**Background**

A consumer brand sells mini toy quadcopters in pairs that fight each other with infrared light. It has them made under contract. Players are 14 and over, and fly indoors or in a calm, dry garden. They want an aircraft that folds into a coat pocket and sends video to a phone. The handset, charging lead and phone app already exist.

**Goals**

- Fly for 6 minutes (0.1 h) on one charge, drawing 7 W on average from a 3.7 V supply.
- Weigh 25 g ready to fly, so that a collision does little harm.
- Fold by hand to fit a pouch of 110 x 75 x 35 mm, with the propellers left on and turned to suit. It must stay open or folded by itself.
- Hold its height with the sticks released.
- Shoot straight ahead, and register hits from an opponent that faces it.
- Send 640 x 480 video of the view ahead by Wi-Fi.
- Show a light under each rotor.

**Constraints**

- Volume: 200,000 aircraft a year.
- Cost: no more than 11 US dollars each at the factory gate, without handset and charging lead.
- Rough handling: when a player opens it hard, it must bear 10 N pushed up under any one rotor. It must fly again after a fall of 1.5 m onto a hard floor.
- Charging: the battery is charged outside the aircraft and changed without tools. The charging lead fits a two-pin BT2.0 plug.
- Game signal: 38 kHz infrared at 940 nm, shared with the brand's other aircraft.
- Control: the existing 2.4 GHz handset.
- Environment: 5 to 35 °C, dry.

**Design reasoning**

Positions are in mm from the aircraft's middle at ground level: x to its left, y to the tail, z up.

**Lifting the aircraft for six minutes**

1. *Cell.* At 7 W, six minutes take 0.70 Wh. A 220 mAh cell holds 0.81 Wh, or 7.0 minutes. A 180 mAh cell would last 5.7 minutes and fail. I take a 17 x 32 x 6 pouch cell rated 25 C, which gives 5.5 A.

2. *Rotors.* Four 41.6 mm propellers sit directly on 6 x 15 brushed coreless motors, 55 apart. Geared 50 mm propellers would sweep 1.44 times the area and need less power, but they add eight gears and four more shafts. Brushless motors need costlier drivers. To keep cost down I use neither.

3. *Torque.* I estimate 0.30 mN·m a rotor at 23,000 rpm in hover. At 30,500 rpm the propeller needs 0.30 x (30.5/23)² = 0.53 mN·m. The motor gives 1.4 x (1 - 30.5/50) = 0.55 there. That is above its 0.4 rating, so full throttle is for short bursts. Estimated thrust is then 51 g.

**Folding without a latch**

4. *Two beams, not four arms.* Each flank has one fore-and-aft beam with a motor at each end, hinged on one pin at x ±16.5, z 17.5. Four arms would need four pins and four detents. The beam is the same fore and aft, so one mould serves both sides.

5. *Fold downward.* Thrust and landing both push the beams up, so a fixed stop holds them open. Folding upward would need a latch that carries the thrust. The beams turn 85° and lie beside the belly. The left and right feet then almost meet, ahead of the nose and behind the tail. With the blades turned lengthwise the aircraft is 97 x 64 x 30.

6. *Stop.* A bar between the hinge cheeks catches the beam's lugs about 2.5 outboard of the pin. With 10 N under a rotor it takes 10 x 11 / 2.5 = 44 N. The bar is 1.5 wide and about 2.3 deep at its ends, so mean shear is 44 / (1.5 x 2.3) = 13 MPa. It is relieved in the middle, so that the lugs bear close to the cheeks.

7. *Detent.* A springy tab in the body's flank rides on a cam on each lug. The cam is steep on the open side and shallow on the folded side. I estimate 16 mN·m to fold, about 1.5 N of finger force at a rotor, against 0.7 mN·m from the beam's weight. The tab is moulded with the body and saves a separate spring.

**Fitting cell, boards and camera into a 24 mm body**

8. *Stack.* The cell lies on the floor, mostly behind the middle, and the flight board lies above it. The bay is 17.6 wide, 6.55 high and 32.35 long, which leaves 0.55 above the cell. A foam pad of 10 x 8, 0.8 thick, is already squeezed into that gap, so the room for swelling must be checked with the cell's maker. A moulded catch holds the cell, and finger notches bare its sides.

9. *Camera case.* Only about 12 mm of length is free ahead of the cell, and the Wi-Fi board needs 16.8. Board and camera therefore go in a case under the nose, which also helps to balance the cell. Its underside is 2.9 above the ground. Slots let out an estimated 0.6 W.

10. *Infrared.* The emitter looks out of the nose. The receiver stands on the deck with its eye centred at z 28.3. The eye is 4 across, so its lower edge clears the 25.9 crown by 0.4. A backrest takes knocks.

11. *Height.* A barometer holds height. Open-cell foam over its port damps rotor wash.

**Materials for rough handling**

12. Beams, beam covers and propellers are nylon, which bends before it breaks. Beam walls are 0.7. The body pieces are ABS with walls of 1.05, the thinnest our moulder fills. The feet are clear polycarbonate, so each carries its lamp's light down.

**Power and wires through a moving hinge**

13. Eight leads a beam pass between the lugs, under the pin. A bow there gives slack for folding. A rib in the upper shell clamps the motor leads on the board's edge, outboard of their solder joints.

14. Full throttle takes about 3.8 A and the slide switch bears 0.3 A. The switch therefore only drives a main transistor, which feeds everything.

**Making**

- Eleven injection moulds, which 200,000 a year pays for: five for ABS, five for nylon, one for polycarbonate.
- Lower body: opens along z, with four slides for the hinge holes.
- Side beam: two slides core the lugs. The motor slots run out at the pod's top, so the cavity forms them.
- Centre strip: one slide for the emitter's bore. It is a separate piece so that it can be sprayed turquoise without masking.
- Propellers: one mould for each hand, polished.
- Foam pads: die cut. Boards: 0.8 FR4, assembled and tested before fitting.
- Bought: motors, cell, BT2.0 pair, three-way link connector, switch, barometer, infrared parts, camera, lamps, two headed 1.5 x 10 steel pins, twelve 1.4 x 5 tapping screws.

**Assembly and service**

1. Glue the lamps to the feet and drop the feet into the beam covers.
2. Push the motors into the beams, lay the leads and screw on the covers.
3. Stick the cell's buffer into the lower body. Lift each beam between its cheeks, feed its leads in and press the pin home from the tail.
4. Pass the link plug through the floor, screw down the flight board, solder the leads and lay the slider on the switch.
5. Set the camera housing under the floor with the link plug through it. Load camera and Wi-Fi board into the belly cover, plug in the link and screw the case under the floor.
6. Glue the emitter into the strip, and strip and receiver into the upper shell; connect both infrared parts and close the body with four screws.
7. Press on the propellers, slide in the cell and plug it in.

Two screws free the camera case, four free the upper shell, and propellers pull off. The battery plug has no latch and is pulled by its waist.

**Check against the brief**

- 6 minutes: 7.0 minutes at 7 W on paper. Combat flying draws more; to be tested.
- 7 W: estimated hover current of 1.8 A x 3.7 V = 6.7 W; to be tested.
- 25 g: missed. Bought parts without screws are 13.5 g, and the whole is estimated at 29 g. ABS walls and blades are thicker than I would like, because they must fill. To reach 25 g, 4 g must go. Shells in a plastic that fills the beams' 0.7 would save at most a third of the 6.1 g of ABS, or 2.0 g, so lighter motors are needed too; the loss of stiffness and thrust has to be worked out. If that falls short, would the buyer take 29 g, which carries 16% more energy into a collision at the same speed?
- Pouch of 110 x 75 x 35: met, at 97 x 64 x 30.
- Stays open or folded: to be tested.
- 10 N under a rotor: not met on paper. Mean stresses are moderate, but I estimate 45 to 59 MPa at the hinge block's sharp corners and bore edges, which ABS may not bear: it yields at about 40. The hinge block modelled below must be made stronger until the estimate is well below that, at the cost of a little weight, and then tested. No mould should be ordered until it is changed and the weight is settled. The model below has none of these changes yet: it still has the weak hinge block, the 1.05 ABS walls and the 6 x 15 motors.
- Fall of 1.5 m: not shown. It brings 0.029 x 9.81 x 1.5 = 0.43 J, which 10 N would take 43 mm to stop, so a landing on one foot loads the hinge block harder than the case above. The stronger block must be sized for this too, then tested.
- Height hold, shooting ahead, hits from ahead and video: provided for, to be tested. The Wi-Fi chip's pins must be matched to its data sheet, and a camera of 4.5 x 4.5 must be sourced.
- Light under each rotor: met, by a white lamp on the clear foot under each motor; its glow when the supply sags to 2.9 V is to be tested.
- Charging lead: met, by the BT2.0 plug. Tool-free change: provided for by the catch, whose tongue dips 1.0 each time. Its root strains by about 1.5 x 1.05 x 1.0 / 10.8² = 1.4%; the fatigue life of ABS there must be worked out.
- 38 kHz, 940 nm: met by the chosen parts. The hit code shared with the brand's other aircraft must still be programmed, and tried against them.
- 2.4 GHz handset: the radio is on the flight board; pairing to be tested.
- 5 to 35 °C, dry: no seals are fitted; motor and Wi-Fi heat at 35 °C to be tested. So must the cell be at 5 °C, as six minutes take 86% of its rated capacity.
- 11 dollars: not costed. Brushed direct drive, two identical beams and moulded springs serve it.

design.py (build123d, millimetres) builds the pieces and their assembly, and ends with product, the parts list, where each made piece names the folder of its shop programs. Its other words: bodies: what moves as one, the first standing still; joins: how the copies of a body hold; joints: a tree, each at 0 in the pose drawn; holds_by: the pair that keeps a setting, or hand, or load; lifted: off the floor for this move; stops: copies that meet at the end of a range; followers: pushed along until they touch; cables: drawn only; order: each copy with the way it comes from, and how far; show: about six seconds of the product at work; limbs: a latch, tab or flap that bends as part of its piece; yearly: how many are made in a year; spec: the ratings, loads, sizes and flows of such a product; drives: what moves each axis; balances: it walks, flies, swims or balances. Part 1 of 2:

FILE: design.py
"""Folding battle quadcopter. The nose points to -y; the aircraft's left side is +x."""

import functools
import math

from build123d import *


SIDES = (1, -1)
DRAFT = 1.0
WALL = 1.05  # ABS shells; the least that fills
INSIDE_R = 0.25
PLAY = 0.1  # between mouldings, on each side

# Axes
ROTOR = 27.5  # each rotor from the middle, along x and along y
HINGE_X, HINGE_Z = 16.5, 17.5
FOLD = 85  # there the left and right feet almost meet

# Tapping screws for plastics, 1.4 mm
SCREW_D, SCREW_L, HEAD_D, HEAD_H = 1.4, 5, 2.7, 1.15
PILOT, CLEAR, WELL, BOSS, ARM_BOSS = 1.15, 1.55, 3.0, 3.3, 2.8

# Body
BELLY, SEAM = 10.0, 13.0
FLOOR = BELLY + WALL
NOSE, TAIL = -24.0, 22.0
NOSE_CORNER, WAIST, TAIL_CORNER = (11.1, -22.0), (12.0, 4.0), (11.6, 20.8)
CORNER_R = 1.4
SHOULDER_Z, SHOULDER_SLOPE = 19.2, 2.2  # foot of the bevel round the deck; it falls toward the tail, in degrees
DECK_Z, DECK_SLOPE, DECK_INSET = 21.85, 1.0, 1.3
CANOPY_Y = (-26, -19, -12, -6, 0, 6, 12, 18, 24)
CANOPY_ROWS = (  # x, then the canopy's height at each of CANOPY_Y
    (0, (21.7, 23.7, 24.8, 25.3, 25.5, 25.2, 24.4, 23.1, 21.4)),
    (4.4, (21.5, 23.4, 24.5, 25.0, 25.2, 24.9, 24.2, 22.8, 21.1)),
    (8.8, (20.2, 22.0, 23.1, 23.7, 23.9, 23.6, 22.7, 21.3, 19.4)),
    (13.2, (16.0, 18.0, 20.0, 21.3, 22.1, 21.3, 20.0, 18.0, 16.0)),
    (17.6, (15.0, 17.0, 19.0, 20.4, 21.1, 20.4, 19.0, 17.0, 15.0)),
    (22, (14.5, 16.3, 18.4, 19.8, 20.3, 19.8, 18.4, 16.3, 14.5)))
ROOF = 1.15  # the canopy's wall, measured upright
WING_TIP, WING_HALF, WING_ROOT = 20.0, 5.5, 6.9
WING_FRONT = ((5.6, -21.9), (7.1, -17.8), (9.2, -12.6), (11.2, -7.4), (13.6, -WING_HALF))
WING_REAR = ((13.6, WING_HALF), (11.0, 7.2), (8.2, 11.4), (5.8, 16.0), (4.2, 19.8))
VENT_W, VENT_DEPTH = 0.6, 0.35
NOSE_VENTS, NOSE_VENT_Y = ((6.7, -18.6), (7.85, -17.4), (9.0, -14.6)), (-20.9, -10)  # x of each groove, and y from which it is open
TAIL_VENTS, TAIL_VENT_Y = ((5.2, 17.9), (6.5, 17.9), (7.8, 17.9), (9.1, 17.9)), (8.5, 19.2)
NOSE_SCREW, TAIL_SCREW = (8.0, -20.3), (10.35, 8.9)
SHELL_SCREW_SEAT, SHELL_PILOT_DEPTH = 11.2, 5.0
POST = (7.0, -11.5)  # the posts that carry both boards

# Centre strip: y and z of its crown, half width
STRIP_ROWS = ((-24.15, SEAM, 4.8), (-24.05, 16.3, 4.76), (-23.95, 19.2, 4.72), (-23.55, 21.3, 4.7), (-22.4, 22.8, 4.72), (-20.3, 23.8, 4.8), (-17, 24.6, 4.9),
              (-12.5, 25.3, 4.95), (-7, 25.8, 4.9), (-1, 25.9, 4.65), (5, 25.4, 4.15), (10, 24.6, 3.6))
STRIP_THICK, STRIP_EDGE, STRIP_GAP = 1.2, 0.75, 0.1
SCOOP_FRONT, SCOOP_BACK, SCOOP_Z, SCOOP_SLOPE, SCOOP_HALF = -22.5, -13.2, 24.35, 5.5, 3.0
GRILLE_X, GRILLE_W, GRILLE_FRONT = (-1.6, -0.53, 0.53, 1.6), 0.5, -16.0
STRIP_PEGS, PEG_D, PEG_END = (-7.0, 4.0), 1.3, 23.0
BED_WINDOWS = ((3.4, -12.0, -8.8), (3.1, -5.2, 2.2), (2.4, 5.8, 9.0))  # half width and ends: the strip's bed is open between its pegs
WINDOW_HALF, WINDOW_SILL, WINDOW_BACK = 5.1, 19.2, -11.2  # in the shell, under the scoop
GROOVE_ROWS = ((14.6, 5.3, -23.1), (20.1, 5.55, -22.8), (22.8, 5.65, -21.7))  # z, outer edge and floor of the groove on each side of the strip

# Infrared
EMITTER_D, EMITTER_L, EMITTER_Z, EMITTER_BACK = 3.0, 4.6, 21.5, -19.5  # 3 mm LED without a flange
LEG, LEG_PITCH, LEG_L = 0.5, 2.54, 2.6  # cropped legs of emitter and receiver
RECEIVER_W, RECEIVER_H, RECEIVER_L, EYE_D, EYE_DROP = 5.0, 6.95, 2.8, 4.0, 2.8  # Minicast package
RECEIVER_Y, RECEIVER_TOP, RECEIVER_LEGS = 10.9, 31.1, (-1.9, 0, 1.9)  # pins 1 to 3: output, ground, supply; they are cropped before they spread
RECEIVER_Z = RECEIVER_TOP - RECEIVER_H
COLLAR_W, COLLAR_Y, COLLAR_TOP, COLLAR_BOW, SILL_DROP = 6.4, (10.2, 14.4), 25.5, 0.5, 0.4  # the receiver's socket on the deck
BACKREST_HALF, BACKREST_TOP = 2.3, 28.0

# Camera case
CASE_BOTTOM, CASE_SEAM = 2.9, 6.3
CASE_HALF, CASE_FRONT, CASE_REAR = 10.85, -18.7, 0.5
BLOCK_HALF, BLOCK_FRONT, CASE_R = 5.4, -22.6, 0.5
BARREL_R, BARREL_FRONT, LENS_OPENING = 3.5, -24.5, 4.7
CAMERA_W, CAMERA_L, LENS_D, LENS_L = 4.5, 2.3, 4.5, 2.75
CAMERA_Y = BLOCK_FRONT + WALL + PLAY
CASE_SCREW_SEAT, CAMERA_GRIP = 4.1, 0.04  # ribs and a pad are crushed by so much on the camera
CASE_VENT_W, CASE_VENT_Z, SIDE_VENTS, REAR_VENTS = 1.2, (4.3, 8.6), (-14.6, -8.0, -5.6, -3.2), (2.4, 4.8)

# Hinge block
PIN_D, PIN_L, PIN_HEAD, PIN_HEAD_H, KNURL_D, KNURL_L = 1.5, 10, 2.4, 0.4, 1.7, 1.0  # head and knurl lie at the rear cheek
CHEEK_BORE, LUG_BORE, LEAD_IN = 1.45, 1.6, 0.3
CHEEK_IN, CHEEK_OUT, CHEEK_TIP, CHEEK_R = 3.8, 5.0, 19.8, 2.2
HAUNCH_HALF, HAUNCH_AT, LEDGE_TIP = 5.3, 5.4, 14.5  # folded, the tongue's haunch meets the ledge under each cheek
LEDGE_Z = HINGE_Z - (HAUNCH_AT + (HINGE_X - LEDGE_TIP) * math.cos(math.radians(FOLD))) / math.sin(math.radians(FOLD))
FLANK_IN, FLANK_OUT = 10.85, 11.95
TAB_HALF, TAB_ROOT, TAB_WALL, TAB_TOP, SILL_TOP = 2.8, 10.0, 1.4, 16.6, 11.8  # the detent's tapered spring, and the sill on which it stands
PAWL_R, PAWL_PRELOAD = 0.35, 0.3  # drawn so far into the cam; the lug's play takes 0.05 of it
LUG_R, LUG_IN, CAM_R, LOBE_R, STEEP_RAMP = 1.65, 1.3, 2.15, 2.5, 55  # the cam rises at 55 degrees to one crest, and falls all the way to the folded stop
STOP_X, STOP_Z = 18.25, 16.9  # bridge between the cheeks that stops the open beam
WING_RELIEF = 0.25  # under the wing, over the cams

# Cell and boards
CELL_W, CELL_L, CELL_T, CELL_BOARD, CELL_FRONT = 17.0, 32.0, 6.0, 3.0, -9.4  # 601730, with its taped protection board
CELL_REAR = CELL_FRONT + CELL_L
BAY_HALF, BAY_FRONT, BAY_TOP, BAY_LEAD_IN = 8.8, -9.75, 17.6, 0.6  # takes a pack up to 32.35 long and swollen to 6.55
BUFFER, BUFFER_FITTED = (8.0, 4.0, 1.5), 1.0  # foam ahead of the cell
CELL_PAD, CELL_PAD_Y, FOAM_CORNER = (10.0, 8.0, 0.8), 8.0, 0.5  # foam under the flight board
CATCH_HALF, CATCH_ROOT, CATCH_BARB, CATCH_END, PADDLE_HALF, PADDLE_Z = 5.2, 11.8, 1.0, 25.0, 3.5, 6.5
GRIP_AT, GRIP_R = (12.3, 22.3), 5.0  # finger notches at the tail's corners
BOARD_T, FLIGHT_Z, WIFI_Z = 0.8, BAY_TOP, 5.2
BOARD_TOP, WIFI_TOP = FLIGHT_Z + BOARD_T, WIFI_Z + BOARD_T
FLIGHT_HALF, FLIGHT_REAR_HALF, FLIGHT_Y = 9.7, 10.3, (-18.2, 19.9)
WIFI_HALF, WIFI_Y = 9.6, (-17.5, -0.7)
REST_Y, HOLD_X, HOLD_Y = 15.8, (-8.65, -2.95, 8.65), 19.3  # the flight board's rear ledges, and the ribs that hold it down on them
SOCKET_X, SOCKET_W, SOCKET_H, SOCKET_L, SOCKET_TAIL = 1.4, 6.2, 3.0, 3.4, 3.0  # BT2.0 pair for one-cell flight packs
PLUG_W, PLUG_H, PLUG_IN, PLUG_OUT, PLUG_GRIP_H, PLUG_PITCH = 5.2, 2.0, 2.8, 4.2, 2.5, 2.5
SWITCH_AT, SWITCH_TRAVEL, SWITCH_W, SWITCH_L, SWITCH_H = (-5.8, 16.4), 1.5, 6.7, (-1.0, 1.6), 1.4  # C&K PCM12
LEVER_W, LEVER_L = 1.3, 1.5
SLIDER_W, SLIDER_WINGS, SLIDER_H, SLIDER_Y = 3.0, 6.4, 1.5, (18.25, 24.0)
SWITCH_NOTCH = SLIDER_W + SWITCH_TRAVEL + 2 * PLAY
BAROMETER, BAROMETER_AT, FOAM_W, FOAM_T = (2.0, 2.5, 0.95), (0, 6.5), 4.5, 2.0
ARM_PAD_X, ARM_PAD_Y = 7.3, (0.7, 2.1, 3.5, 4.9)  # motor plus and minus, lamp plus and minus
CLAMP_X, CLAMP_LANES = 9.0, (0.7, 1.9, 2.7, 3.3)  # the rib that clamps these leads, side by side, outboard of their pads
EMITTER_PADS = ((6.0, -15.6), (7.4, -15.6))
RECEIVER_PADS = ((8.3, 12.0), (8.3, 13.4), (8.3, 14.8))  # supply, ground, output
LINK_PADS = ((5.9, -15.6), (7.25, -15.6), (8.6, -15.6))
LINK_AT, LINK_SOCKET, LINK_PLUG, LINK_PITCH = (6.5, -15.5), (4.6, 2.0, 1.75), (3.4, 1.2, 2.0), 0.8  # JST SUR, three ways, on the Wi-Fi board
LINK_WAY, AIR_WAY, AIR_WAY_Y = (6.0, 2.6), (8.4, 8.0), -15.8  # through the floor and the camera housing: for that plug, and to let the case breathe into the nose, clear of the cell
CAMERA_PORT = (-0.6, -14.8)
AERIAL_PAD, WIFI_AERIAL_PAD = (-8.3, -15.9), (-8.4, -7.6)
MOTOR_WIRE, FINE_WIRE, CELL_WIRE = 0.55, 0.3, 1.1

# Side beam, about the line through its two rotors; +x is outboard
ARM_WALL = 0.7  # nylon
ARM_SEAM, PIN_X = 16.2, HINGE_X - ROTOR
BEAM_ROWS = (  # y, half width, underside, top
    (0, 3.85, 13.0, 19.9), (9, 3.8, 12.9, 19.7), (16, 3.85, 12.4, 19.3), (20.5, 4.25, 11.6, 19.3), (24.5, 5.0, 10.7, 19.7), (ROTOR, 5.25, 10.5, 20.1),
    (30, 4.7, 10.8, 21.0), (32, 3.5, 11.3, 22.0), (33.5, 2.0, 11.9, 22.5), (34.6, 0.4, 12.6, 22.5))
PROW_TOP = 18.0
POD_R, POD_TOP, POD_LID, POD_OPENING = 4.5, 26.3, 0.8, 4.4
FAIRING_ROWS = ((ARM_SEAM, 13.0, 0.7), (19, 11.5, 0.7), (20.6, 8.2, 0.8), (22.4, 5.3, 1.3), (24.3, 2.6, 2.6), (POD_TOP, 0.4, 4.2))  # z, then offset and radius of the pod's tail
SLOT_ANGLE, SLOT_W, SLOT_BOTTOM, SLOT_ROOT = 52, 2.2, 21.2, 3.3
PLAQUE, PLAQUE_RISE = ((0.6, 9.0), (3.0, 12.5)), 0.3
CUP_KNEE, CUP_BOTTOM, CUP_BOTTOM_R, CUP_FLOOR = 8.3, 4.7, 3.3, 6.0
CUP_RIB_D, CUP_RIB_AT = 1.9, 3.95
DUCT_D, DUCT_AT = 4.0, 3.5  # wire duct on each cup
TONGUE_HALF, TONGUE_BOTTOM, TONGUE_TOP, TONGUE_ROOF = 3.7, 13.3, 19.1, 3.5
KEEL_START, KEEL_END = 2.4, 8.0  # from the pin: the lugs' arms are as deep as the tongue, and run on inside its cover
TONGUE_POCKETS = ((5.5, 6.9, -1.3, 1.3), (6.1, 7.1, 2.9, 4.5), (6.1, 7.1, -4.5, -2.9))  # from the pin, and along it
BULKHEAD_Z, BULKHEAD_T = 17.0, 0.9  # across the beam at each keel, over the leads
ARM_SCREW_Y, ARM_SCREW_SEAT, SPIGOT_Z = 18.5, 13.8, 15.4
FOOT_D, FLANGE_D, FLANGE_T = 3.0, 4.4, 1.0
PRONG_X, PRONG_HALF = (1.65, 2.8), 0.7  # flange and prongs trap the foot between the cup's floor and the motor
DIMPLE_D, DIMPLE_DEPTH = 1.0, 0.25  # sinks the gate's mark on the propellers
LAMP = (2.0, 1.25, 0.8)  # 0805 chip LED

# Coreless motor 6 x 15
MOTOR_D, MOTOR_L, SHAFT_D, SHAFT_OUT, MOTOR_NOSE = 6, 15, 0.8, 4.5, 2.2
MOTOR_Z = POD_TOP - POD_LID
MOTOR_END = MOTOR_Z - MOTOR_L
MOTOR_GRIP, RIB_W, RIB_ANGLES = 0.1, 0.8, (0, 118, -118)

# Propeller
PROP_R, PROP_ANGLE = 20.8, 44
HUB_R, HUB_STEM_R, HUB_BOTTOM, HUB_WAIST, HUB_TOP, HUB_FLAT_R = 1.8, 1.55, 26.2, 27.6, 32.0, 0.75
HUB_BORE, HUB_GRIP = 0.9, 0.7  # three flats in the bore crush on the shaft and spare the hub
BLADE_ROWS = (  # radius, leading and trailing edge from the blade's axis, height of the chord's middle, pitch angle, thickness (the least that fills)
    (1.0, 1.2, -1.2, 28.9, 42, 2.0), (2.3, 1.7, -1.8, 28.85, 35, 1.15), (3.9, 2.2, -2.45, 28.8, 27, 0.8), (7, 3.1, -3.3, 28.6, 19, 0.72), (11.3, 3.5, -3.1, 28.3, 15, 0.72),
    (15.6, 3.6, -2.7, 28.35, 14, 0.72), (18.8, 3.1, -2.1, 28.45, 13, 0.72), (20.2, 2.1, -1.4, 28.5, 12, 0.68), (PROP_R, 0.7, -0.5, 28.5, 12, 0.4))
AEROFOIL, BLADE_EDGE = ((0, 0), (0.12, 0.52), (0.28, 0.9), (0.5, 1), (0.75, 1), (0.92, 0.74), (1, 0)), 0.22  # share of the chord from the trailing edge, and of the thickness above the edges' land


def lean(height, degrees=DRAFT):
    return abs(height) * math.tan(math.radians(degrees))


def block(x, y, z):
    """A box between two values on each axis."""
    return Solid.make_box(*(abs(b - a) for a, b in (x, y, z)), Plane((min(x), min(y), min(z))))


def post(x, y, z0, z1, d, draft=0.65):
    """A round boss or cored hole, d across at z0, that narrows toward z1."""
    at = Plane((x, y, z0), z_dir=(0, 0, z1 - z0))
    return Solid.make_cone(d / 2, d / 2 - lean(z1 - z0, draft), abs(z1 - z0), at) if draft else Solid.make_cylinder(d / 2, abs(z1 - z0), at)


def rod(x, z, y0, y1, d):
    """A cylinder along y."""
    return Solid.make_cylinder(d / 2, abs(y1 - y0), Plane((x, y0, z), z_dir=(0, y1 - y0, 0)))


def prism_y(points, y0, y1):
    """A polygon of (x, z), drawn out along y."""
    return Solid.extrude(Face(Wire.make_polygon([(x, y0, z) for x, z in points])), (0, y1 - y0, 0))


def prism_x(points, x0, x1):
    """A polygon of (y, z), drawn out along x."""
    return Solid.extrude(Face(Wire.make_polygon([(x0, y, z) for y, z in points])), (x1 - x0, 0, 0))


def rib(x, y, z0, z1, draft=0.6):
    """A wall or rib with these limits at z0, that narrows toward z1."""
    (x0, x1), (y0, y1) = sorted(x), sorted(y)
    ring = lambda z, d: Wire.make_polygon([(x0 + d, y0 + d, z), (x1 - d, y0 + d, z), (x1 - d, y1 - d, z), (x0 + d, y1 - d, z)])
    return Solid.make_loft([ring(z0, 0), ring(z1, lean(z1 - z0, draft))], ruled=True)


def between(rows, count):
    """So many rows at even steps along the first column, on curves through the given rows that never overshoot them."""
    steps = [b[0] - a[0] for a, b in zip(rows, rows[1:])]
    rates = [[(v - u) / h for u, v in zip(a, b)] for a, b, h in zip(rows, rows[1:], steps)]
    slopes = [rates[0], *([2 * p * q / (p + q) if p * q > 0 else 0 for p, q in zip(a, b)] for a, b in zip(rates, rates[1:])), rates[-1]]
    out = []
    for i in range(count):
        s, k = i * sum(steps) / (count - 1), 0
        while k < len(steps) - 1 and s > steps[k]:
            s, k = s - steps[k], k + 1
        t, h = s / steps[k], steps[k]
        out.append([(1 + 2 * t) * (1 - t) ** 2 * a + t * (1 - t) ** 2 * h * p + t * t * (3 - 2 * t) * b + t * t * (t - 1) * h * q
                    for a, b, p, q in zip(rows[k], rows[k + 1], slopes[k], slopes[k + 1])])
    return out


# ---------------------------------------------------------------- the body's skin

def body_plan(z, inset=0.0, slope=0.0):
    """The body's outline at height z, on a plane that falls toward the tail."""
    front, rear = (NOSE_CORNER[0] - inset, NOSE_CORNER[1] + 0.85 * inset), (TAIL_CORNER[0] - inset, TAIL_CORNER[1] - 0.85 * inset)
    waist, other = (WAIST[0] - inset, WAIST[1]), lambda p: (-p[0], p[1])
    with BuildSketch() as plan:
        with BuildLine():
            ThreePointArc(other(front), (0, NOSE + inset), front)
            ThreePointArc(front, waist, rear)
            ThreePointArc(rear, (0, TAIL - inset), other(rear))
            ThreePointArc(other(rear), other(waist), other(front))
        make_face()
        fillet(plan.vertices(), max(CORNER_R - inset, 0.6))
    return Pos(0, 0, z) * Rot(-slope, 0, 0) * plan.face().outer_wire()


@functools.cache
def cabin(wall=0.0):
    """The upper body from the seam to the deck; with a wall, the room inside it."""
    return Solid.make_loft([body_plan(SEAM - bool(wall), wall), body_plan(SHOULDER_Z - 0.3 * wall, wall + lean(SHOULDER_Z - SEAM, 1.2), SHOULDER_SLOPE),
                            body_plan(DECK_Z - wall, DECK_INSET + 0.65 * wall, DECK_SLOPE)], ruled=True)


@functools.cache
def dome(drop=0.0):
    """All that lies under the canopy's sweep, or so far below it."""
    rows = [(-x, heights) for x, heights in CANOPY_ROWS[:0:-1]] + list(CANOPY_ROWS)
    sections = []
    for x, heights in rows:
        arch = [Vector(x, y, z - drop) for y, z in zip(CANOPY_Y, heights)]
        feet = [Vector(x, p.Y, BELLY) for p in (arch[-1], arch[0])]
        sections.append(Wire([Edge.make_spline(arch, parameters=list(CANOPY_Y)), *Wire.make_polygon([arch[-1], *feet, arch[0]], close=False).edges()]))
    return Solid.make_loft(sections)


def canopy_prism(inset=0.0, bottom=SHOULDER_Z - 0.8):
    """The canopy's star-shaped outline, stood upright: a wing to each side, a point to the nose and one to the tail."""
    front = [(x - 0.9 * inset, y + inset * (0.4 if 5.5 < x < 12 else 1)) for x, y in WING_FRONT]
    rear = [(x - 0.85 * inset, y - inset * (0.5 if 4.5 < x < 12 else 1)) for x, y in WING_REAR]
    with BuildPart() as prism:
        with BuildSketch(Plane.XY.offset(bottom)):
            with BuildLine():
                for s in SIDES:
                    ahead, behind = ([(s * x, y) for x, y in edge] for edge in (front, rear))
                    Spline(*ahead, tangents=((0.4 * s, 1), (s, 0)))
                    Polyline(ahead[-1], (s * (WING_TIP - inset), front[-1][1]), (s * (WING_TIP - inset), rear[0][1]), behind[0])
                    Spline(*behind, tangents=((-s, 0), (-0.4 * s, 1)))
                for x, y in (front[0], rear[-1]):
                    Line((-x, y), (x, y))
            make_face()
        extrude(amount=RECEIVER_TOP - bottom, dir=(0, 0, 1))
    return prism.part


@functools.cache
def strip_stations():
    """Planes across the centre strip, with x across it and y out of it, and its half width at each."""
    run = [0]
    for a, b in zip(STRIP_ROWS, STRIP_ROWS[1:]):
        run.append(run[-1] + math.dist(a[:2], b[:2]))
    rows = [r[1:] for r in between([(s, *r) for s, r in zip(run, STRIP_ROWS)], 25)]
    stations = []
    for k, (y, z, half) in enumerate(rows):
        a, b = rows[max(k - 1, 0)], rows[min(k + 1, len(rows) - 1)]
        along = (0, 0, 1) if k == 0 else (0, 1, 0) if k == len(rows) - 1 else (0, b[0] - a[0], b[1] - a[1])
        stations.append((Plane((0, y, z), x_dir=(-1, 0, 0), z_dir=along), half))
    return stations


@functools.cache
def strip_skin():
    """The centre strip: flat below, crowned above, with a bevel along each edge."""
    sections = []
    for plane, half in strip_stations():
        edge, bevel = STRIP_EDGE - STRIP_THICK, (half - 0.6, -0.2)
        rim = Wire.make_polygon([bevel, (half, edge), (half, -STRIP_THICK), (-half, -STRIP_THICK), (-half, edge), (-bevel[0], bevel[1])], close=False)
        sections.append(plane * Wire([*rim.edges(), Edge.make_three_point_arc((-bevel[0], bevel[1]), (0, 0), bevel)]))
    return Solid.make_loft(sections)


def strip_band(wider, low, high):
    """A band that follows the centre strip behind its scoop, between two levels measured from its crown."""
    return Solid.make_loft([plane * Wire.make_polygon([(half + wider, low), (half + wider, high), (-half - wider, high), (-half - wider, low)])
                            for plane, half in strip_stations() if plane.origin.Y > WINDOW_BACK - 2.5])


def scoop_plan(up, wider):
    """The scoop's outline, so far above its sloping floor."""
    half, reach = SCOOP_HALF + wider, SCOOP_BACK - SCOOP_FRONT
    with BuildSketch() as plan:
        with BuildLine():
            Polyline((half, -1.6 * SCOOP_HALF), (half, -reach), (-half, -reach), (-half, -1.6 * SCOOP_HALF))
            Bezier((-half, -1.6 * SCOOP_HALF), (-half, wider), (-0.6 * half, wider), (0, wider))
            Bezier((0, wider), (0.6 * half, wider), (half, wider), (half, -1.6 * SCOOP_HALF))
        make_face()
    return Pos(0, SCOOP_BACK, SCOOP_Z) * Rot(SCOOP_SLOPE, 0, 0) * Pos(0, 0, up) * plan.face().outer_wire()


def tray(wall=0.0):
    """The lower body from the belly to the seam; with a wall, the room inside it."""
    shape = Solid.make_loft([body_plan(BELLY + wall, wall + lean(SEAM - BELLY - wall, 2)), body_plan(SEAM, wall)], ruled=True)
    return shape.fillet(INSIDE_R, shape.edges().group_by(Axis.Z)[0]) if wall else shape


def cheek_blank(side, end):
    """The drafted wall from which a hinge cheek is cut."""
    return rib((side * (BAY_HALF + 1), side * (CHEEK_TIP + 0.05)), (end * CHEEK_IN, end * CHEEK_OUT), SEAM, DECK_Z)


def case_half(side, wall=0.0):
    """The camera case above (1) or below (-1) its seam; with a wall, the room inside it."""
    far = (BELLY if side > 0 else CASE_BOTTOM) - side * wall
    shape = Solid.make_loft([case_plan(CASE_SEAM, wall), case_plan(far, wall + lean(far - CASE_SEAM))], ruled=True)
    rim = shape.edges().group_by(Axis.Z)[-1 if side > 0 else 0]
    return shape.fillet(INSIDE_R if wall else CASE_R - 0.1, rim) if wall or side < 0 else shape


def case_plan(z, inset=0.0):
    """The camera case's outline at height z: a box with the camera block ahead of it."""
    half = [(BLOCK_HALF - inset, BLOCK_FRONT + inset), (BLOCK_HALF - inset, CASE_FRONT + inset), (CASE_HALF - inset, CASE_FRONT + inset), (CASE_HALF - inset, CASE_REAR - inset)]
    with BuildSketch() as plan:
        Polygon(*half, *((-x, y) for x, y in half[::-1]), align=None)
        fillet(plan.vertices(), CASE_R)
    return Pos(0, 0, z) * plan.face().outer_wire()


# ---------------------------------------------------------------- the side beam's skin

@functools.cache
def hull(side, wall=0.0):
    """The boat-shaped beam above (1) or below (-1) its seam; with a wall, the room inside, which reaches past the seam."""
    rows = between([(-y, *r) for y, *r in BEAM_ROWS[:0:-1]] + list(BEAM_ROWS), 41)
    power, sections = 2.2 if side > 0 else 3.0, []
    for k, (y, half, low, high) in enumerate(rows):
        a, b = rows[max(k - 1, 0)], rows[min(k + 1, len(rows) - 1)]
        half -= wall * math.hypot(1, (b[1] - a[1]) / (b[0] - a[0]))
        if wall and half < 1:
            continue
        rise = (high - wall if side > 0 else low + wall * math.hypot(1, (b[2] - a[2]) / (b[0] - a[0]))) - ARM_SEAM
        turns = [math.radians(t) for t in (0, 10, 28, 48, 70, 90, 110, 132, 152, 170, 180)]
        heights = [abs(math.sin(t)) ** (2 / power) if 0 < t < 3.1 else 0 for t in turns]
        arch = [Vector((half - lean(rise * h, 1.5)) * math.copysign(abs(math.cos(t)) ** (2 / power), math.cos(t)), y, ARM_SEAM + rise * h) for t, h in zip(turns, heights)]
        ways = [Vector(-lean(rise, 2), 0, way * rise) * 0.19 for way in (1, -1)]
        past = [p - Vector(0, 0, side * 0.5) for p in (arch[-1], arch[0])] if wall else []
        sections.append(Wire([Edge.make_spline(arch, ways, parameters=list(range(11)), scale=False), *Wire.make_polygon([arch[-1], *past, arch[0]], close=False).edges()]))
    return Solid.make_loft(sections)


@functools.cache
def fairing(end, wall=0.0):
    """The pod's sleeve, round at its top, drawn out below into a tail that runs down into the beam; with a wall, the room inside."""
    sections = []
    for z, offset, tail in between(FAIRING_ROWS, 9):
        z -= 0.75 * wall
        r = POD_R - wall + lean(POD_TOP - z, 0.6)
        tail, offset = max(tail - wall, 0.4), offset - max(0.4 + wall - tail, 0)
        sine = (r - tail) / offset
        cosine = math.sqrt(1 - sine * sine)
        at = lambda x, y: Vector(x, end * (ROTOR - y), z)
        a, b = (r * cosine, r * sine), (tail * cosine, offset + tail * sine)
        sections.append(Wire([Edge.make_three_point_arc(at(-a[0], a[1]), at(0, -r), at(*a)), Edge.make_line(at(*a), at(*b)),
                              Edge.make_three_point_arc(at(*b), at(0, offset + tail), at(-b[0], b[1])), Edge.make_line(at(-b[0], b[1]), at(-a[0], a[1]))]))
    sleeve = Solid.make_loft(sections)
    return sleeve if wall else sleeve.fillet(0.3, sleeve.edges().group_by(Axis.Z)[-1])


def pod_place(end, angle=0):
    """At a rotor, with +y pointing so far round from the beam's end."""
    return Pos(0, end * ROTOR, 0) * Rot(0, 0, angle + 90 - 90 * end)


def pod_slot(end, angle):
    """One of the two cooling slots, open to the pod's top."""
    with BuildPart() as slot:
        with BuildSketch(Plane.XZ.offset(-SLOT_ROOT)):
            with Locations((0, POD_TOP)):
                SlotOverall(2 * (POD_TOP - SLOT_BOTTOM), SLOT_W, rotation=90)
        extrude(amount=-2)
    return pod_place(end, angle) * slot.part


def cup(end, wall=0.0):
    """The cup under a motor, with its wire duct; with a wall, the room inside it."""
    r, low = POD_R + 0.05 - wall, CUP_BOTTOM + (CUP_FLOOR - CUP_BOTTOM) * wall / ARM_WALL
    knee = r - lean(ARM_SEAM - CUP_KNEE, 0.6)
    foot = knee - (POD_R - CUP_BOTTOM_R) * (CUP_KNEE - low) / (CUP_KNEE - CUP_BOTTOM)
    with BuildPart() as shape:
        with BuildSketch(Plane.XZ):
            Polygon((0, low), (foot, low), (knee, CUP_KNEE), (r, ARM_SEAM), (0, ARM_SEAM), align=None)
        revolve(axis=Axis.Z)
        add(post(0, -DUCT_AT, ARM_SEAM, CUP_FLOOR + 0.1 + wall, DUCT_D - 2 * wall, 0.6))
    return pod_place(end) * shape.part


def tongue_room(wall):
    """The wire way through the hinge tongue and its haunch, open toward the body."""
    way = lambda start, half: block((PIN_X + start, -1), (wall - half, half - wall), (TONGUE_BOTTOM + wall, TONGUE_TOP - wall))
    return way(TONGUE_ROOF, TONGUE_HALF).fuse(way(HAUNCH_AT + wall, HAUNCH_HALF))


def lobe_tip():
    """From the pin, inboard and down: where the steep ramp touches the resting pawl, and where it ends on the lobe."""
    along = Vector(0, 1).rotate(Axis.Z, -STEEP_RAMP)
    touch = Vector(CAM_R + PAWL_R, 0) + along.rotate(Axis.Z, 90) * PAWL_R
    ahead = touch.dot(along)
    return touch, touch + along * (math.sqrt(ahead ** 2 + LOBE_R ** 2 - touch.length ** 2) - ahead)


def lug_sketch():
    """A hinge lug about its pin. The cam's steep side holds the beam open; its slow side holds it folded, and can't jam the overhung pawl."""
    touch, tip = lobe_tip()
    crest = math.degrees(math.atan2(tip.Y, tip.X))
    root = touch - (tip - touch).normalized() * (touch.length - LUG_R + 2 * PLAY)  # the steep ramp starts inside the lug's round
    slow = lambda angle: Vector(-CAM_R - (LOBE_R - CAM_R) * (FOLD - angle) / (FOLD - crest), 0).rotate(Axis.Z, angle)
    seam, stop, bottom, top = (z - HINGE_Z for z in (ARM_SEAM, STOP_Z, TONGUE_BOTTOM, TONGUE_TOP))
    with BuildSketch() as lug:
        Circle(LUG_R)
        with BuildLine():
            ThreePointArc(-tip, slow((crest + FOLD) / 2), slow(FOLD + 10))
            Polyline(slow(FOLD + 10), (KEEL_START, bottom), (TONGUE_ROOF - PLAY, bottom), (TONGUE_ROOF - PLAY, seam), (HAUNCH_AT, seam), (HAUNCH_AT, top),  # the arm passes under the stop and rises into the tongue
                     (TONGUE_ROOF, top), (TONGUE_ROOF, stop + 0.2), (TONGUE_ROOF - 0.2, stop), (LUG_R, stop), (LUG_R, 0), -root, -tip)
        make_face()
    return lug.sketch


def keel_sketch():
    """About the pin: the web that carries a lug's arm on into the beam, inside the tongue's walls."""
    seam, bottom, top = (z - HINGE_Z for z in (ARM_SEAM, TONGUE_BOTTOM, TONGUE_TOP - ARM_WALL / 2))
    with BuildSketch() as keel:
        Polygon((TONGUE_ROOF - PLAY, bottom), (HAUNCH_AT - 1.2, bottom), (KEEL_END, seam), (KEEL_END + 1.0, top), (HAUNCH_AT, top), (TONGUE_ROOF - PLAY, seam), align=None)
    return keel.sketch


def blade_point(row, across, up=0.0):
    """A point of a blade along +x that turns anticlockwise: on the camber line, or so far above it."""
    r, lead, trail, z, pitch, _ = row
    u = min(max((across - trail) / (lead - trail), 0), 1)
    return Vector(r, across, z + (across - (lead + trail) / 2) * math.tan(math.radians(pitch)) + 0.16 * (lead - trail) * u * (1 - u) + up)


def blade():
    """One twisted, cambered blade: an aerofoil that runs out to thin edges, and swells into the hub."""
    sections, shares = [], [u for u, _ in AEROFOIL]
    for row in BLADE_ROWS:
        _, lead, trail, _, _, thick = row
        upper, lower = ([blade_point(row, trail + u * (lead - trail), way * (BLADE_EDGE + t * (thick - BLADE_EDGE)) / 2) for u, t in AEROFOIL] for way in SIDES)
        sections.append(Wire([Edge.make_spline(upper, parameters=shares), Edge.make_line(upper[-1], lower[-1]),
                              Edge.make_spline(lower, parameters=shares), Edge.make_line(lower[0], upper[0])]))
    return Solid.make_loft(sections)


# ---------------------------------------------------------------- moulded pieces

def finger_notches(bottom, top):
    """At the tail's corners, where finger and thumb take the cell by its sides."""
    return [post(s * GRIP_AT[0], GRIP_AT[1], bottom, top, 2 * GRIP_R, DRAFT) for s in SIDES]


def shell_openings():
    """In the tail: the cell's way in with its lead-in, the finger notches, and the notches for the socket and the switch's slider."""
    x, behind, mouth = SWITCH_AT[0], TAIL + 1, TAIL - WALL
    return [prism_x([(HOLD_Y - 0.5, SEAM - 1), (behind, SEAM - 1), (behind, BAY_TOP + (behind - mouth) * BAY_LEAD_IN / WALL), (mouth, BAY_TOP), (HOLD_Y - 0.5, BAY_TOP)], -BAY_HALF - 0.3, BAY_HALF + 0.3),
            *finger_notches(SEAM - 1, BAY_TOP - PLAY),
            rib((SOCKET_X - SOCKET_W / 2 - 0.2, SOCKET_X + SOCKET_W / 2 + 0.2), (FLIGHT_Y[1] - 0.2, behind), SEAM, FLIGHT_Z + SOCKET_H + PLAY),
            rib((x - SWITCH_NOTCH / 2 - 0.1, x + SWITCH_NOTCH / 2 + 0.1), (HOLD_Y - 0.2, behind), SEAM, BOARD_TOP + SLIDER_H + PLAY)]


def nose_groove(side):
    """The groove between the centre strip and the nose."""
    inner = side * STRIP_ROWS[0][2]
    return Solid.make_loft([Wire.make_polygon([(inner, NOSE - 1, z), (side * x, NOSE - 1, z), (side * x, y, z), (inner, y, z)]) for z, x, y in GROOVE_ROWS], ruled=True)


def receiver_pocket():
    """The receiver's room in its collar."""
    return rib((-RECEIVER_W / 2 - 0.15, RECEIVER_W / 2 + 0.15), (RECEIVER_Y - 0.15, RECEIVER_Y + RECEIVER_L + 0.15), RECEIVER_TOP, RECEIVER_Z)


def receiver_collar():
    """The receiver's socket: two cheeks, a lower, bowed sill in front, and a backrest that takes knocks."""
    (front, rear), half, sill, foot = COLLAR_Y, COLLAR_W / 2, RECEIVER_W / 2 - 0.2, RECEIVER_Z - 0.6
    with BuildPart() as collar:
        with BuildSketch(Plane.XY.offset(foot)):
            with BuildLine():
                Polyline((sill, front + COLLAR_BOW / 2), (half, front + COLLAR_BOW / 2), (half, rear), (-half, rear), (-half, front + COLLAR_BOW / 2), (-sill, front + COLLAR_BOW / 2))
                ThreePointArc((-sill, front + COLLAR_BOW / 2), (0, front - COLLAR_BOW / 4), (sill, front + COLLAR_BOW / 2))
            make_face()
        extrude(amount=COLLAR_TOP - foot)
        add(block((-sill, sill), (front - 1, RECEIVER_Y), (COLLAR_TOP - SILL_DROP, COLLAR_TOP)), mode=Mode.SUBTRACT)
        add(rib((-BACKREST_HALF, BACKREST_HALF), (RECEIVER_Y + RECEIVER_L, RECEIVER_Y + RECEIVER_L + WALL + 0.2), foot, BACKREST_TOP))
    return collar.part


def strip_seats():
    """The centre strip's recess in the nose, the window under its scoop, and its bed along the crown."""
    back = lambda row: row[0] + STRIP_THICK + PLAY
    ring = lambda half, y, z: Wire.make_polygon([(-half, NOSE - 1, z), (half, NOSE - 1, z), (half, y, z), (-half, y, z)])
    return [Solid.make_loft([ring(STRIP_ROWS[0][2] + 0.15, back(STRIP_ROWS[0]), SEAM), ring(WINDOW_HALF, back(STRIP_ROWS[2]), WINDOW_SILL)], ruled=True),
            block((-WINDOW_HALF, WINDOW_HALF), (NOSE - 1, WINDOW_BACK), (WINDOW_SILL, RECEIVER_TOP)), strip_band(STRIP_GAP, -STRIP_THICK, 1.0)]


def shell_room(part=1.0):
    """The room in the upper shell and under its wings, at that part of the wall's thickness."""
    flanks = [rib((s * (FLIGHT_HALF - 0.4), s * (WING_TIP + 1)), (-WING_ROOT, WING_ROOT), SEAM - 1, RECEIVER_TOP) for s in SIDES]
    return cabin(part * WALL).fuse(dome(part * ROOF) & canopy_prism(part * WALL).fuse(*flanks))


def lead_clamp(side):
    """The rib that clamps the motors' leads on the board's edge; its foot is bevelled away from the solder joints."""
    foot, inner, outer = BOARD_TOP + MOTOR_WIRE - PLAY, FLIGHT_HALF - WALL, FLIGHT_HALF + 0.05
    section = ((inner, RECEIVER_Z), (inner + 0.05, foot + 0.7), (CLAMP_X, foot), (outer - 0.05, foot), (outer, RECEIVER_Z))
    return prism_y([(side * x, z) for x, z in section], -TONGUE_HALF, TONGUE_HALF) & rib((0, side * WING_TIP), (-TONGUE_HALF + 0.02, TONGUE_HALF - 0.02), RECEIVER_Z, foot - 1)


def make_upper_shell():
    deck, vents = Pos(0, 0, DECK_Z) * Rot(-DECK_SLOPE, 0, 0), ((NOSE_VENTS, NOSE_VENT_Y), (TAIL_VENTS, TAIL_VENT_Y))
    with BuildPart() as room:
        add(shell_room())
        add(strip_band(0.55, -STRIP_THICK - WALL, -STRIP_THICK + 0.1) & block((-9, 9), (WINDOW_BACK, TAIL), (SEAM, RECEIVER_TOP)), mode=Mode.SUBTRACT)  # walls behind the centre strip
        add(rib((-WINDOW_HALF - 0.9, WINDOW_HALF + 0.9), (NOSE, NOSE + STRIP_THICK + WALL + 0.15), DECK_Z + 1, SEAM), mode=Mode.SUBTRACT)
        add(block((-COLLAR_W / 2 - 0.4, COLLAR_W / 2 + 0.4), (STRIP_ROWS[-1][0] - 0.2, RECEIVER_Y), (STRIP_ROWS[-1][1] - STRIP_THICK - WALL - 0.1, RECEIVER_TOP)), mode=Mode.SUBTRACT)  # closes the strip's bed
        add([block((x - WALL / 2, x + WALL / 2), (HOLD_Y, TAIL), (BOARD_TOP, DECK_Z + 1)) for x in HOLD_X], mode=Mode.SUBTRACT)  # hold the board down, and the switch's slider in
        for s in SIDES:
            for places, span in vents:  # the deck is thicker under its grooves
                pad = deck * block((s * (places[0][0] - VENT_W), s * WAIST[0]), (span[0] - 1, span[1] + 1.5), (-WALL - VENT_DEPTH, 0))
                add(pad - canopy_prism(WALL - 0.2), mode=Mode.SUBTRACT)
            for x, y in (NOSE_SCREW, TAIL_SCREW):
                add(post(s * x, y, DECK_Z + 1, SEAM, BOSS + 0.1), mode=Mode.SUBTRACT)
            add(rib((s * WINDOW_HALF, s * NOSE_CORNER[0]), (NOSE, NOSE_SCREW[1] - 0.6), DECK_Z + 1, SEAM), mode=Mode.SUBTRACT)
            add(lead_clamp(s), mode=Mode.SUBTRACT)
            add(dome(ROOF - WING_RELIEF) & block((s * (HINGE_X - LOBE_R), s * (HINGE_X + 1)), (-CHEEK_IN, CHEEK_IN), (HINGE_Z, RECEIVER_TOP)))
    with BuildPart() as shell:
        add(cabin())
        for s in SIDES:  # vents: grooves in the deck, open to the inside at their far ends
            for places, span in vents:
                for x, y in places:
                    across = (s * (x - VENT_W / 2), s * (x + VENT_W / 2))
                    add([deck * block(across, span, (-VENT_DEPTH, 1)), deck * block(across, (y, span[1]), (-WALL - VENT_DEPTH - 0.1, 0))], mode=Mode.SUBTRACT)
        add(dome() & canopy_prism())
        add(room.part, mode=Mode.SUBTRACT)
        add(strip_seats(), mode=Mode.SUBTRACT)
        add([block((-half, half), ends, (DECK_Z, RECEIVER_TOP)) for half, *ends in BED_WINDOWS], mode=Mode.SUBTRACT)
        add([nose_groove(s) for s in SIDES], mode=Mode.SUBTRACT)
        add([post(0, y, PEG_END - 1, RECEIVER_TOP, PEG_D + PLAY, 0) for y in STRIP_PEGS], mode=Mode.SUBTRACT)
        add(receiver_collar())
        add(receiver_pocket(), mode=Mode.SUBTRACT)
        add(block((-RECEIVER_W / 2 + PLAY, RECEIVER_W / 2 - PLAY), (RECEIVER_Y + 0.7, RECEIVER_Y + RECEIVER_L - 0.7), (DECK_Z, RECEIVER_Z)), mode=Mode.SUBTRACT)  # for its legs
        add(shell_openings(), mode=Mode.SUBTRACT)
        add([post(s * x, y, SEAM, SEAM + SHELL_PILOT_DEPTH, PILOT) for s in SIDES for x, y in (NOSE_SCREW, TAIL_SCREW)], mode=Mode.SUBTRACT)
    return shell.part


def emitter_bore():
    """The emitter's seat, with a slot in its floor for both legs."""
    half = (LEG_PITCH + LEG) / 2 + 0.03
    legs = block((-half, half), (EMITTER_BACK - 0.5, EMITTER_BACK + WALL), (EMITTER_Z - LEG, EMITTER_Z + LEG))
    bore = rod(0, EMITTER_Z, NOSE - 15, EMITTER_BACK + WALL, EMITTER_D + 2 * PLAY)
    return rod(0, EMITTER_Z, NOSE - 15, EMITTER_BACK, EMITTER_D + 2 * PLAY).fuse(legs & bore)


def make_centre_strip():
    low, side = WINDOW_SILL + 0.2, EMITTER_D / 2 + WALL
    with BuildPart() as strip:
        add(strip_skin())
        add(prism_x([(-23.3, low), (-23.0, 21.2), (-22.0, 22.4), (-20.2, 23.1), (EMITTER_BACK + WALL, 23.3), (EMITTER_BACK + WALL, low)], -side, side))  # socket of the emitter
        add(Solid.make_loft([scoop_plan(-WALL, 0.6), scoop_plan(0, 0.65)], ruled=True) & block((-5, 5), (EMITTER_BACK - 0.5, 0), (SEAM, RECEIVER_TOP)))  # wall under the scoop
        scoop = Solid.make_loft([scoop_plan(0, 0), scoop_plan(1.4, 1.1)], ruled=True)
        ramp = [(GRILLE_FRONT, SCOOP_Z - 0.4), (SCOOP_BACK, SCOOP_Z + 0.75), (SCOOP_BACK + 2, SCOOP_Z + 1.2), (SCOOP_BACK + 2, SCOOP_Z - 0.4)]
        add(scoop.cut(*(prism_x(ramp, x - GRILLE_W / 2, x + GRILLE_W / 2) for x in GRILLE_X)), mode=Mode.SUBTRACT)
        add(emitter_bore(), mode=Mode.SUBTRACT)
        for y in STRIP_PEGS:
            add([post(0, y, PEG_END + LEAD_IN, PEG_END + 2.1, PEG_D, 0), post(0, y, PEG_END + LEAD_IN, PEG_END, PEG_D, 35)])
    return strip.part


def pawl(side, end):
    """The detent's nose, on a gusset at the top of the springy tab in the flank. Its throat clears the cam's crest."""
    x, foot = HINGE_X - CAM_R - PAWL_R + PAWL_PRELOAD, TAB_TOP - 1.8
    outline = ((FLANK_IN + 0.1, foot), (FLANK_OUT - 0.1, foot), (x - 1.1, HINGE_Z - 0.6), (x + 0.3 * PAWL_R, HINGE_Z - 0.9 * PAWL_R), (x, HINGE_Z + PAWL_R), (FLANK_IN + 0.1, HINGE_Z + PAWL_R))
    with BuildPart() as nose:
        with BuildSketch(Plane.XZ.offset(-end * LUG_IN)):
            Polygon(*((side * u, z) for u, z in outline[::side]), align=None)
            with Locations((side * x, HINGE_Z)):
                Circle(PAWL_R)
        extrude(amount=TAB_HALF - 0.1 - LUG_IN, dir=(0, end, 0))
    return nose.part


def tab_root(side):
    """The detent's spring grows thicker toward its sill, which ties it to both cheeks."""
    inner = FLANK_OUT - TAB_WALL
    spring = ((TAB_ROOT - 0.1, FLOOR), (FLANK_OUT - 0.4, FLOOR), (FLANK_OUT - 0.4, TAB_TOP - 1), (FLANK_IN + 0.08, TAB_TOP - 1), (inner, SILL_TOP + 0.6), (inner - 0.2, SILL_TOP + 0.2), (TAB_ROOT - 0.1, SILL_TOP))
    sill = ((BAY_HALF - 1.2, FLOOR), (TAB_ROOT, FLOOR), (TAB_ROOT, SILL_TOP), (BAY_HALF, SILL_TOP), (BAY_HALF - 0.5, FLOOR + 0.3))
    return [prism_y([(side * x, z) for x, z in section], -half, half) for section, half in ((spring, TAB_HALF - 0.06), (sill, WING_ROOT - PLAY))]


def stop_bar(side):
    """The open beam's stop. It is relieved in the middle, so that the lugs' arms bear close to the cheeks."""
    x = (side * STOP_X, side * (CHEEK_TIP - 0.05))
    return block(x, (-CHEEK_IN - 0.3, CHEEK_IN + 0.3), (STOP_Z, DECK_Z)) - block(x, (-TAB_HALF, TAB_HALF), (STOP_Z, STOP_Z + PLAY))


def pin_hole(side, end):
    """Through one cheek; the pin comes from the tail, where the hole has a lead-in."""
    hole = rod(side * HINGE_X, HINGE_Z, end * (CHEEK_IN - 0.1), end * WING_HALF, CHEEK_BORE)
    mouth = Solid.make_cone(CHEEK_BORE / 2, CHEEK_BORE / 2 + LEAD_IN, LEAD_IN, Plane((side * HINGE_X, CHEEK_OUT - LEAD_IN, HINGE_Z), z_dir=(0, 1, 0)))
    return hole.fuse(mouth) if end > 0 else hole


def cell_catch():
    """Behind the tail: the tongue's end with its barb and lead-in, and the paddle under it that a thumb pushes to free the cell."""
    barb = [(TAIL - 1.5, BELLY), (CATCH_END, BELLY), (CATCH_END, FLOOR - 0.2), (CELL_REAR + 0.4, FLOOR + CATCH_BARB), (CELL_REAR, FLOOR + CATCH_BARB), (CELL_REAR, FLOOR), (TAIL - 1.5, FLOOR)]
    return prism_x(barb, -CATCH_HALF, CATCH_HALF).fuse(rib((-PADDLE_HALF, PADDLE_HALF), (CATCH_END - WALL - 0.1, CATCH_END), BELLY, PADDLE_Z))


def cheek_corner(side):
    """What the round corner takes off a hinge cheek."""
    x = CHEEK_TIP - CHEEK_R
    return block((side * x, side * (CHEEK_TIP + 1)), (-WING_HALF, WING_HALF), (SEAM, SEAM + CHEEK_R)) - rod(side * x, SEAM + CHEEK_R, -WING_ROOT, WING_ROOT, 2 * CHEEK_R)


def tray_openings():
    """The cell's way in at the tail, and the slots that free the two detent tabs."""
    return [block((-BAY_HALF - 0.3, BAY_HALF + 0.3), (FLIGHT_Y[1] - 1, TAIL + 1), (FLOOR, SEAM + 1)),
            *(block((s * TAB_ROOT, s * (WAIST[0] + 0.3)), (e * TAB_HALF, e * CHEEK_IN), (BELLY, SEAM + 1)) for s in SIDES for e in SIDES)]


def screw_wells(side, wider=0.0):
    """Room for the heads of the shell's screws; the one at the tail is open to the flank."""
    (x, y), top, half = TAIL_SCREW, SHELL_SCREW_SEAT + wider, WELL / 2 + wider
    return [*(post(side * u, v, BELLY, top, 2 * half, 0) for u, v in (NOSE_SCREW, TAIL_SCREW)), block((side * x, side * (WAIST[0] + 1)), (y - half, y + half), (BELLY, top))]


def case_ways():
    """The opening from the camera case into the nose."""
    with BuildSketch() as ways:
        with Locations((0, AIR_WAY_Y)):
            RectangleRounded(*AIR_WAY, 1)
        with Locations(*((s * LINK_AT[0], LINK_AT[1]) for s in SIDES)):
            RectangleRounded(*LINK_WAY, 0.5)
    return ways.sketch

def make_lower_body():
    under_wing, recess = dome(ROOF + PLAY), CELL_FRONT - BUFFER_FITTED
    with BuildPart() as body:
        add(tray())
        add(tray(WALL), mode=Mode.SUBTRACT)
        add(tray_openings(), mode=Mode.SUBTRACT)
        add(finger_notches(SEAM + 1, BELLY - 1), mode=Mode.SUBTRACT)
        for s in SIDES:
            for e in SIDES:  # hinge cheek, with the flank beside it, the ledge under it and the cell's guide behind it
                flank = rib((s * (FLANK_IN - 0.3), s * (FLANK_OUT - 0.12)), (e * (CHEEK_OUT - 0.5), e * (WING_ROOT - PLAY)), SEAM, DECK_Z)
                add((cheek_blank(s, e) - cheek_corner(s)).fuse(flank) & under_wing)
                add(block((s * (FLANK_OUT - 0.3), s * LEDGE_TIP), (e * CHEEK_IN, e * CHEEK_OUT), (LEDGE_Z, SEAM)))
                add(block((s * (BAY_HALF + 0.5), s * (FLANK_IN + 0.3)), (e * CHEEK_IN, e * (CHEEK_OUT + 0.1)), (FLOOR, SEAM)))
                add(block((s * (FLANK_IN - 0.3), s * (FLANK_IN + 0.3)), (e * CHEEK_IN, e * (WING_ROOT - PLAY)), (FLOOR, SEAM)))
                add(rib((s * BAY_HALF, s * (FLIGHT_HALF + 0.6)), (e * (CHEEK_IN + 0.02), e * (CHEEK_OUT + 0.1)), FLOOR, FLIGHT_Z))
                add(pawl(s, e))
            add(stop_bar(s) & under_wing)
            add(rib((s * FLANK_IN, s * (FLANK_OUT + 0.05)), (-TAB_HALF, TAB_HALF), SEAM, TAB_TOP))
            add(tab_root(s))
            lead_in = Solid.extrude(Face(Wire.make_polygon([(s * (BAY_HALF - 0.1), REST_Y - 0.2, FLOOR), (s * (BAY_HALF + BAY_LEAD_IN + 0.1), REST_Y + 0.8, FLOOR), (s * (BAY_HALF - 0.1), REST_Y + 0.8, FLOOR)])), (0, -0.1, BAY_TOP - BELLY))
            add(rib((s * BAY_HALF, s * (FLIGHT_REAR_HALF + 0.1)), (REST_Y - 0.7, REST_Y + 0.7), FLOOR, FLIGHT_Z) - lead_in)
            add(block((s * (FLIGHT_REAR_HALF - 0.1), s * (TAIL_CORNER[0] - 0.4)), (REST_Y - 0.55, REST_Y + 0.55), (FLOOR, SEAM)))
            add([post(s * POST[0], POST[1], FLOOR, FLIGHT_Z, BOSS + 0.1), post(s * POST[0], POST[1], BELLY, WIFI_Z + BOARD_T, BOSS + 0.1)])
            add(post(s * NOSE_SCREW[0], NOSE_SCREW[1], FLOOR, SEAM, WELL + 2 * WALL, 0))
            pad = [(s * x, z) for x, z in ((BAY_HALF - 0.8, FLOOR), (WAIST[0] - 0.5, FLOOR), (WAIST[0] - 0.5, SEAM), (BAY_HALF, SEAM), (BAY_HALF, FLOOR + 0.8))]
            add(prism_y(pad, TAIL_SCREW[1] - WELL / 2 - WALL, TAIL_SCREW[1] + WELL / 2 + WALL))  # round the tail screw's head
            for y in (-14.0, 12.0):  # lips that place the upper shell
                x = (NOSE_CORNER[0] + 0.4 if y < 0 else WAIST[0] - 0.1) - WALL - 0.1
                add([block((s * (x - WALL), s * x), (y - 1.2, y + 1.2), (FLOOR, SEAM + 0.8)), block((s * x, s * (x + 0.5)), (y - 1.2, y + 1.2), (FLOOR, SEAM))])
        for s in SIDES:  # flat faces that take the cell in a crash, and between them the recess for its buffer
            add(rib((s * (BUFFER[0] / 2 + 0.2), s * BAY_HALF), (BAY_FRONT - WALL - 0.05, BAY_FRONT), FLOOR, FLOOR + 0.8 * CELL_T))
        add(rib((-POST[0] + 1, POST[0] - 1), (recess - WALL - 0.05, recess + 0.02), FLOOR, FLOOR + 0.8 * CELL_T - PLAY))
        add(cell_catch())
        with BuildSketch(Plane.XY.offset(BELLY)):
            with Locations(*((s * (CATCH_HALF + 0.5), TAIL) for s in SIDES)):  # slots that free the cell's catch
                SlotOverall(2 * (TAIL - CATCH_ROOT), 1.0, rotation=90)
            add(case_ways())
        extrude(amount=WALL, mode=Mode.SUBTRACT)
        for s in SIDES:
            add([pin_hole(s, e) for e in SIDES], mode=Mode.SUBTRACT)
            add([post(s * POST[0], POST[1], WIFI_Z + BOARD_T, BELLY + 0.1, PILOT), post(s * POST[0], POST[1], FLIGHT_Z, FLOOR + 0.5, PILOT)], mode=Mode.SUBTRACT)
            add([post(s * x, y, BELLY, SEAM, CLEAR, 0) for x, y in (NOSE_SCREW, TAIL_SCREW)], mode=Mode.SUBTRACT)
            add(screw_wells(s), mode=Mode.SUBTRACT)
    return body.part


def case_vents(side):
    """Slots across the seam in both flanks and the rear wall: air passes over and under the Wi-Fi board."""
    half, end = CASE_VENT_W / 2, CASE_VENT_Z[side > 0]
    return [*(rib((s * (CASE_HALF - WALL - 0.4), s * (CASE_HALF + 1)), (y - half, y + half), CASE_SEAM, end) for s in SIDES for y in SIDE_VENTS),
            *(rib((s * x - half, s * x + half), (CASE_REAR - WALL - 0.4, CASE_REAR + 1), CASE_SEAM, end) for s in SIDES for x in REAR_VENTS)]


def case_shell(side):
    """A half of the camera case with its half of the round boss, hollow and open at the seam."""
    half = block((-CASE_HALF, CASE_HALF), (BARREL_FRONT - 1, 0), (CASE_SEAM, CASE_SEAM + side * 5))
    barrel = rod(0, CASE_SEAM, BARREL_FRONT, BLOCK_FRONT + WALL / 2, 2 * BARREL_R) & half
    return case_half(side).fuse(barrel).cut(case_half(side, WALL), rod(0, CASE_SEAM, BARREL_FRONT, CAMERA_Y, LENS_OPENING), *case_vents(side))


def make_camera_housing():
    with BuildPart() as housing:
        add(case_shell(1))
        add(block((-CAMERA_W / 2, CAMERA_W / 2), (CAMERA_Y + 0.7, CAMERA_Y + 1.7), (CASE_SEAM + CAMERA_W / 2 - CAMERA_GRIP, BELLY)))  # presses the camera on its seat
        with BuildSketch(Plane.XY.offset(BELLY)):
            with Locations((0, (POST[1] + CASE_REAR) / 2 + 0.4)):  # the body's floor closes the top
                RectangleRounded(2 * CASE_HALF - 3.6, CASE_REAR - POST[1] - 4.4, 1)
            add(case_ways())
            with Locations((0, POST[1])):
                Rectangle(*AIR_WAY)
            with Locations(*((s * POST[0], POST[1]) for s in SIDES)):
                Circle(BOSS / 2 + 0.12)
        extrude(amount=-WALL, mode=Mode.SUBTRACT)
    return housing.part


def make_belly_cover():
    floor, back, grip = CASE_BOTTOM + WALL, CAMERA_Y + CAMERA_L, CAMERA_W / 2 - CAMERA_GRIP
    with BuildPart() as cover:
        add(case_shell(-1))
        add(block((-BLOCK_HALF + WALL / 2, BLOCK_HALF - WALL / 2), (BLOCK_FRONT + WALL / 2, back + WALL), (floor - 0.3, CASE_SEAM - CAMERA_W / 2)))  # the camera's seat
        for s in SIDES:
            add(post(s * POST[0], POST[1], floor, WIFI_Z, WELL + 2 * WALL - 0.2, 0))
            add(block((s * 1.6, s * (BLOCK_HALF - WALL / 2)), (back, back + WALL), (floor, CASE_SEAM)))  # behind the camera
            add(block((s * (LENS_OPENING / 2 - 0.6), s * (BLOCK_HALF - WALL / 2)), (BLOCK_FRONT + WALL / 2, CAMERA_Y), (floor, CASE_SEAM - 1.7)))  # ahead of it
            crush = [(s * x, z) for x, z in ((grip, floor), (BLOCK_HALF - 1.5, floor), (BLOCK_HALF - 1.5, CASE_SEAM + 0.7), (grip + LEAD_IN, CASE_SEAM + 0.7), (grip, CASE_SEAM + 0.1))]
            add(prism_y(crush, CAMERA_Y + 0.7, CAMERA_Y + 1.7))  # ribs that grip its flanks and keep it square
            add(block((s * (POST[0] - WALL / 2), s * (POST[0] + WALL / 2)), (WIFI_Y[1] - 1, CASE_REAR - WALL / 2), (floor, WIFI_Z)))  # under the Wi-Fi board
            x = BLOCK_HALF - WALL - 0.1  # lips that place the housing
            add([block((s * (x - WALL), s * x), (CAMERA_Y + 0.3, back + WALL), (floor, CASE_SEAM + 0.8)), block((s * x, s * (x + 0.5)), (CAMERA_Y + 0.3, back + WALL), (floor, CASE_SEAM))])
            add([post(s * POST[0], POST[1], CASE_BOTTOM, CASE_SCREW_SEAT, WELL, 0), post(s * POST[0], POST[1], CASE_SCREW_SEAT, WIFI_Z, CLEAR, 0)], mode=Mode.SUBTRACT)
        with BuildSketch(Plane.XY.offset(CASE_BOTTOM)):  # vents
            with Locations((0, POST[1] + 3)), GridLocations(2.4, 0, 4, 1):
                SlotOverall(14, CASE_VENT_W, rotation=90)
        extrude(amount=WALL, mode=Mode.SUBTRACT)
    return cover.part


def beam_room(part=1.0):
    """The room in the side beam, at that part of the wall's thickness."""
    room = hull(1, part * ARM_WALL).cut(*(block((-6, 6), (e * ROTOR, e * (ROTOR + 9)), (PROW_TOP - part * ARM_WALL, POD_TOP)) for e in SIDES))
    lid = block((-9, 9), (-2 * ROTOR, 2 * ROTOR), (POD_TOP - part * POD_LID, HUB_TOP))
    more = (1 - part) * ARM_WALL  # the tongue is cored between its keels, and the haunch beside them
    pockets = [block((PIN_X + a - more, PIN_X + b + more), (c - more, d + more), (ARM_SEAM - 0.5, TONGUE_TOP - ARM_WALL - 0.2 + more)) for a, b, c, d in TONGUE_POCKETS]
    return room.fuse(*(fairing(e, part * ARM_WALL) - lid for e in SIDES), *pockets)


def lug_hole(end):
    """Through one lug, with a lead-in at its outer face."""
    mouth = Solid.make_cone(LUG_BORE / 2, LUG_BORE / 2 + LEAD_IN, LEAD_IN, Plane((PIN_X, end * (TONGUE_HALF - LEAD_IN), HINGE_Z), z_dir=(0, end, 0)))
    return rod(PIN_X, HINGE_Z, end * LUG_IN, end * TONGUE_HALF, LUG_BORE).fuse(mouth)
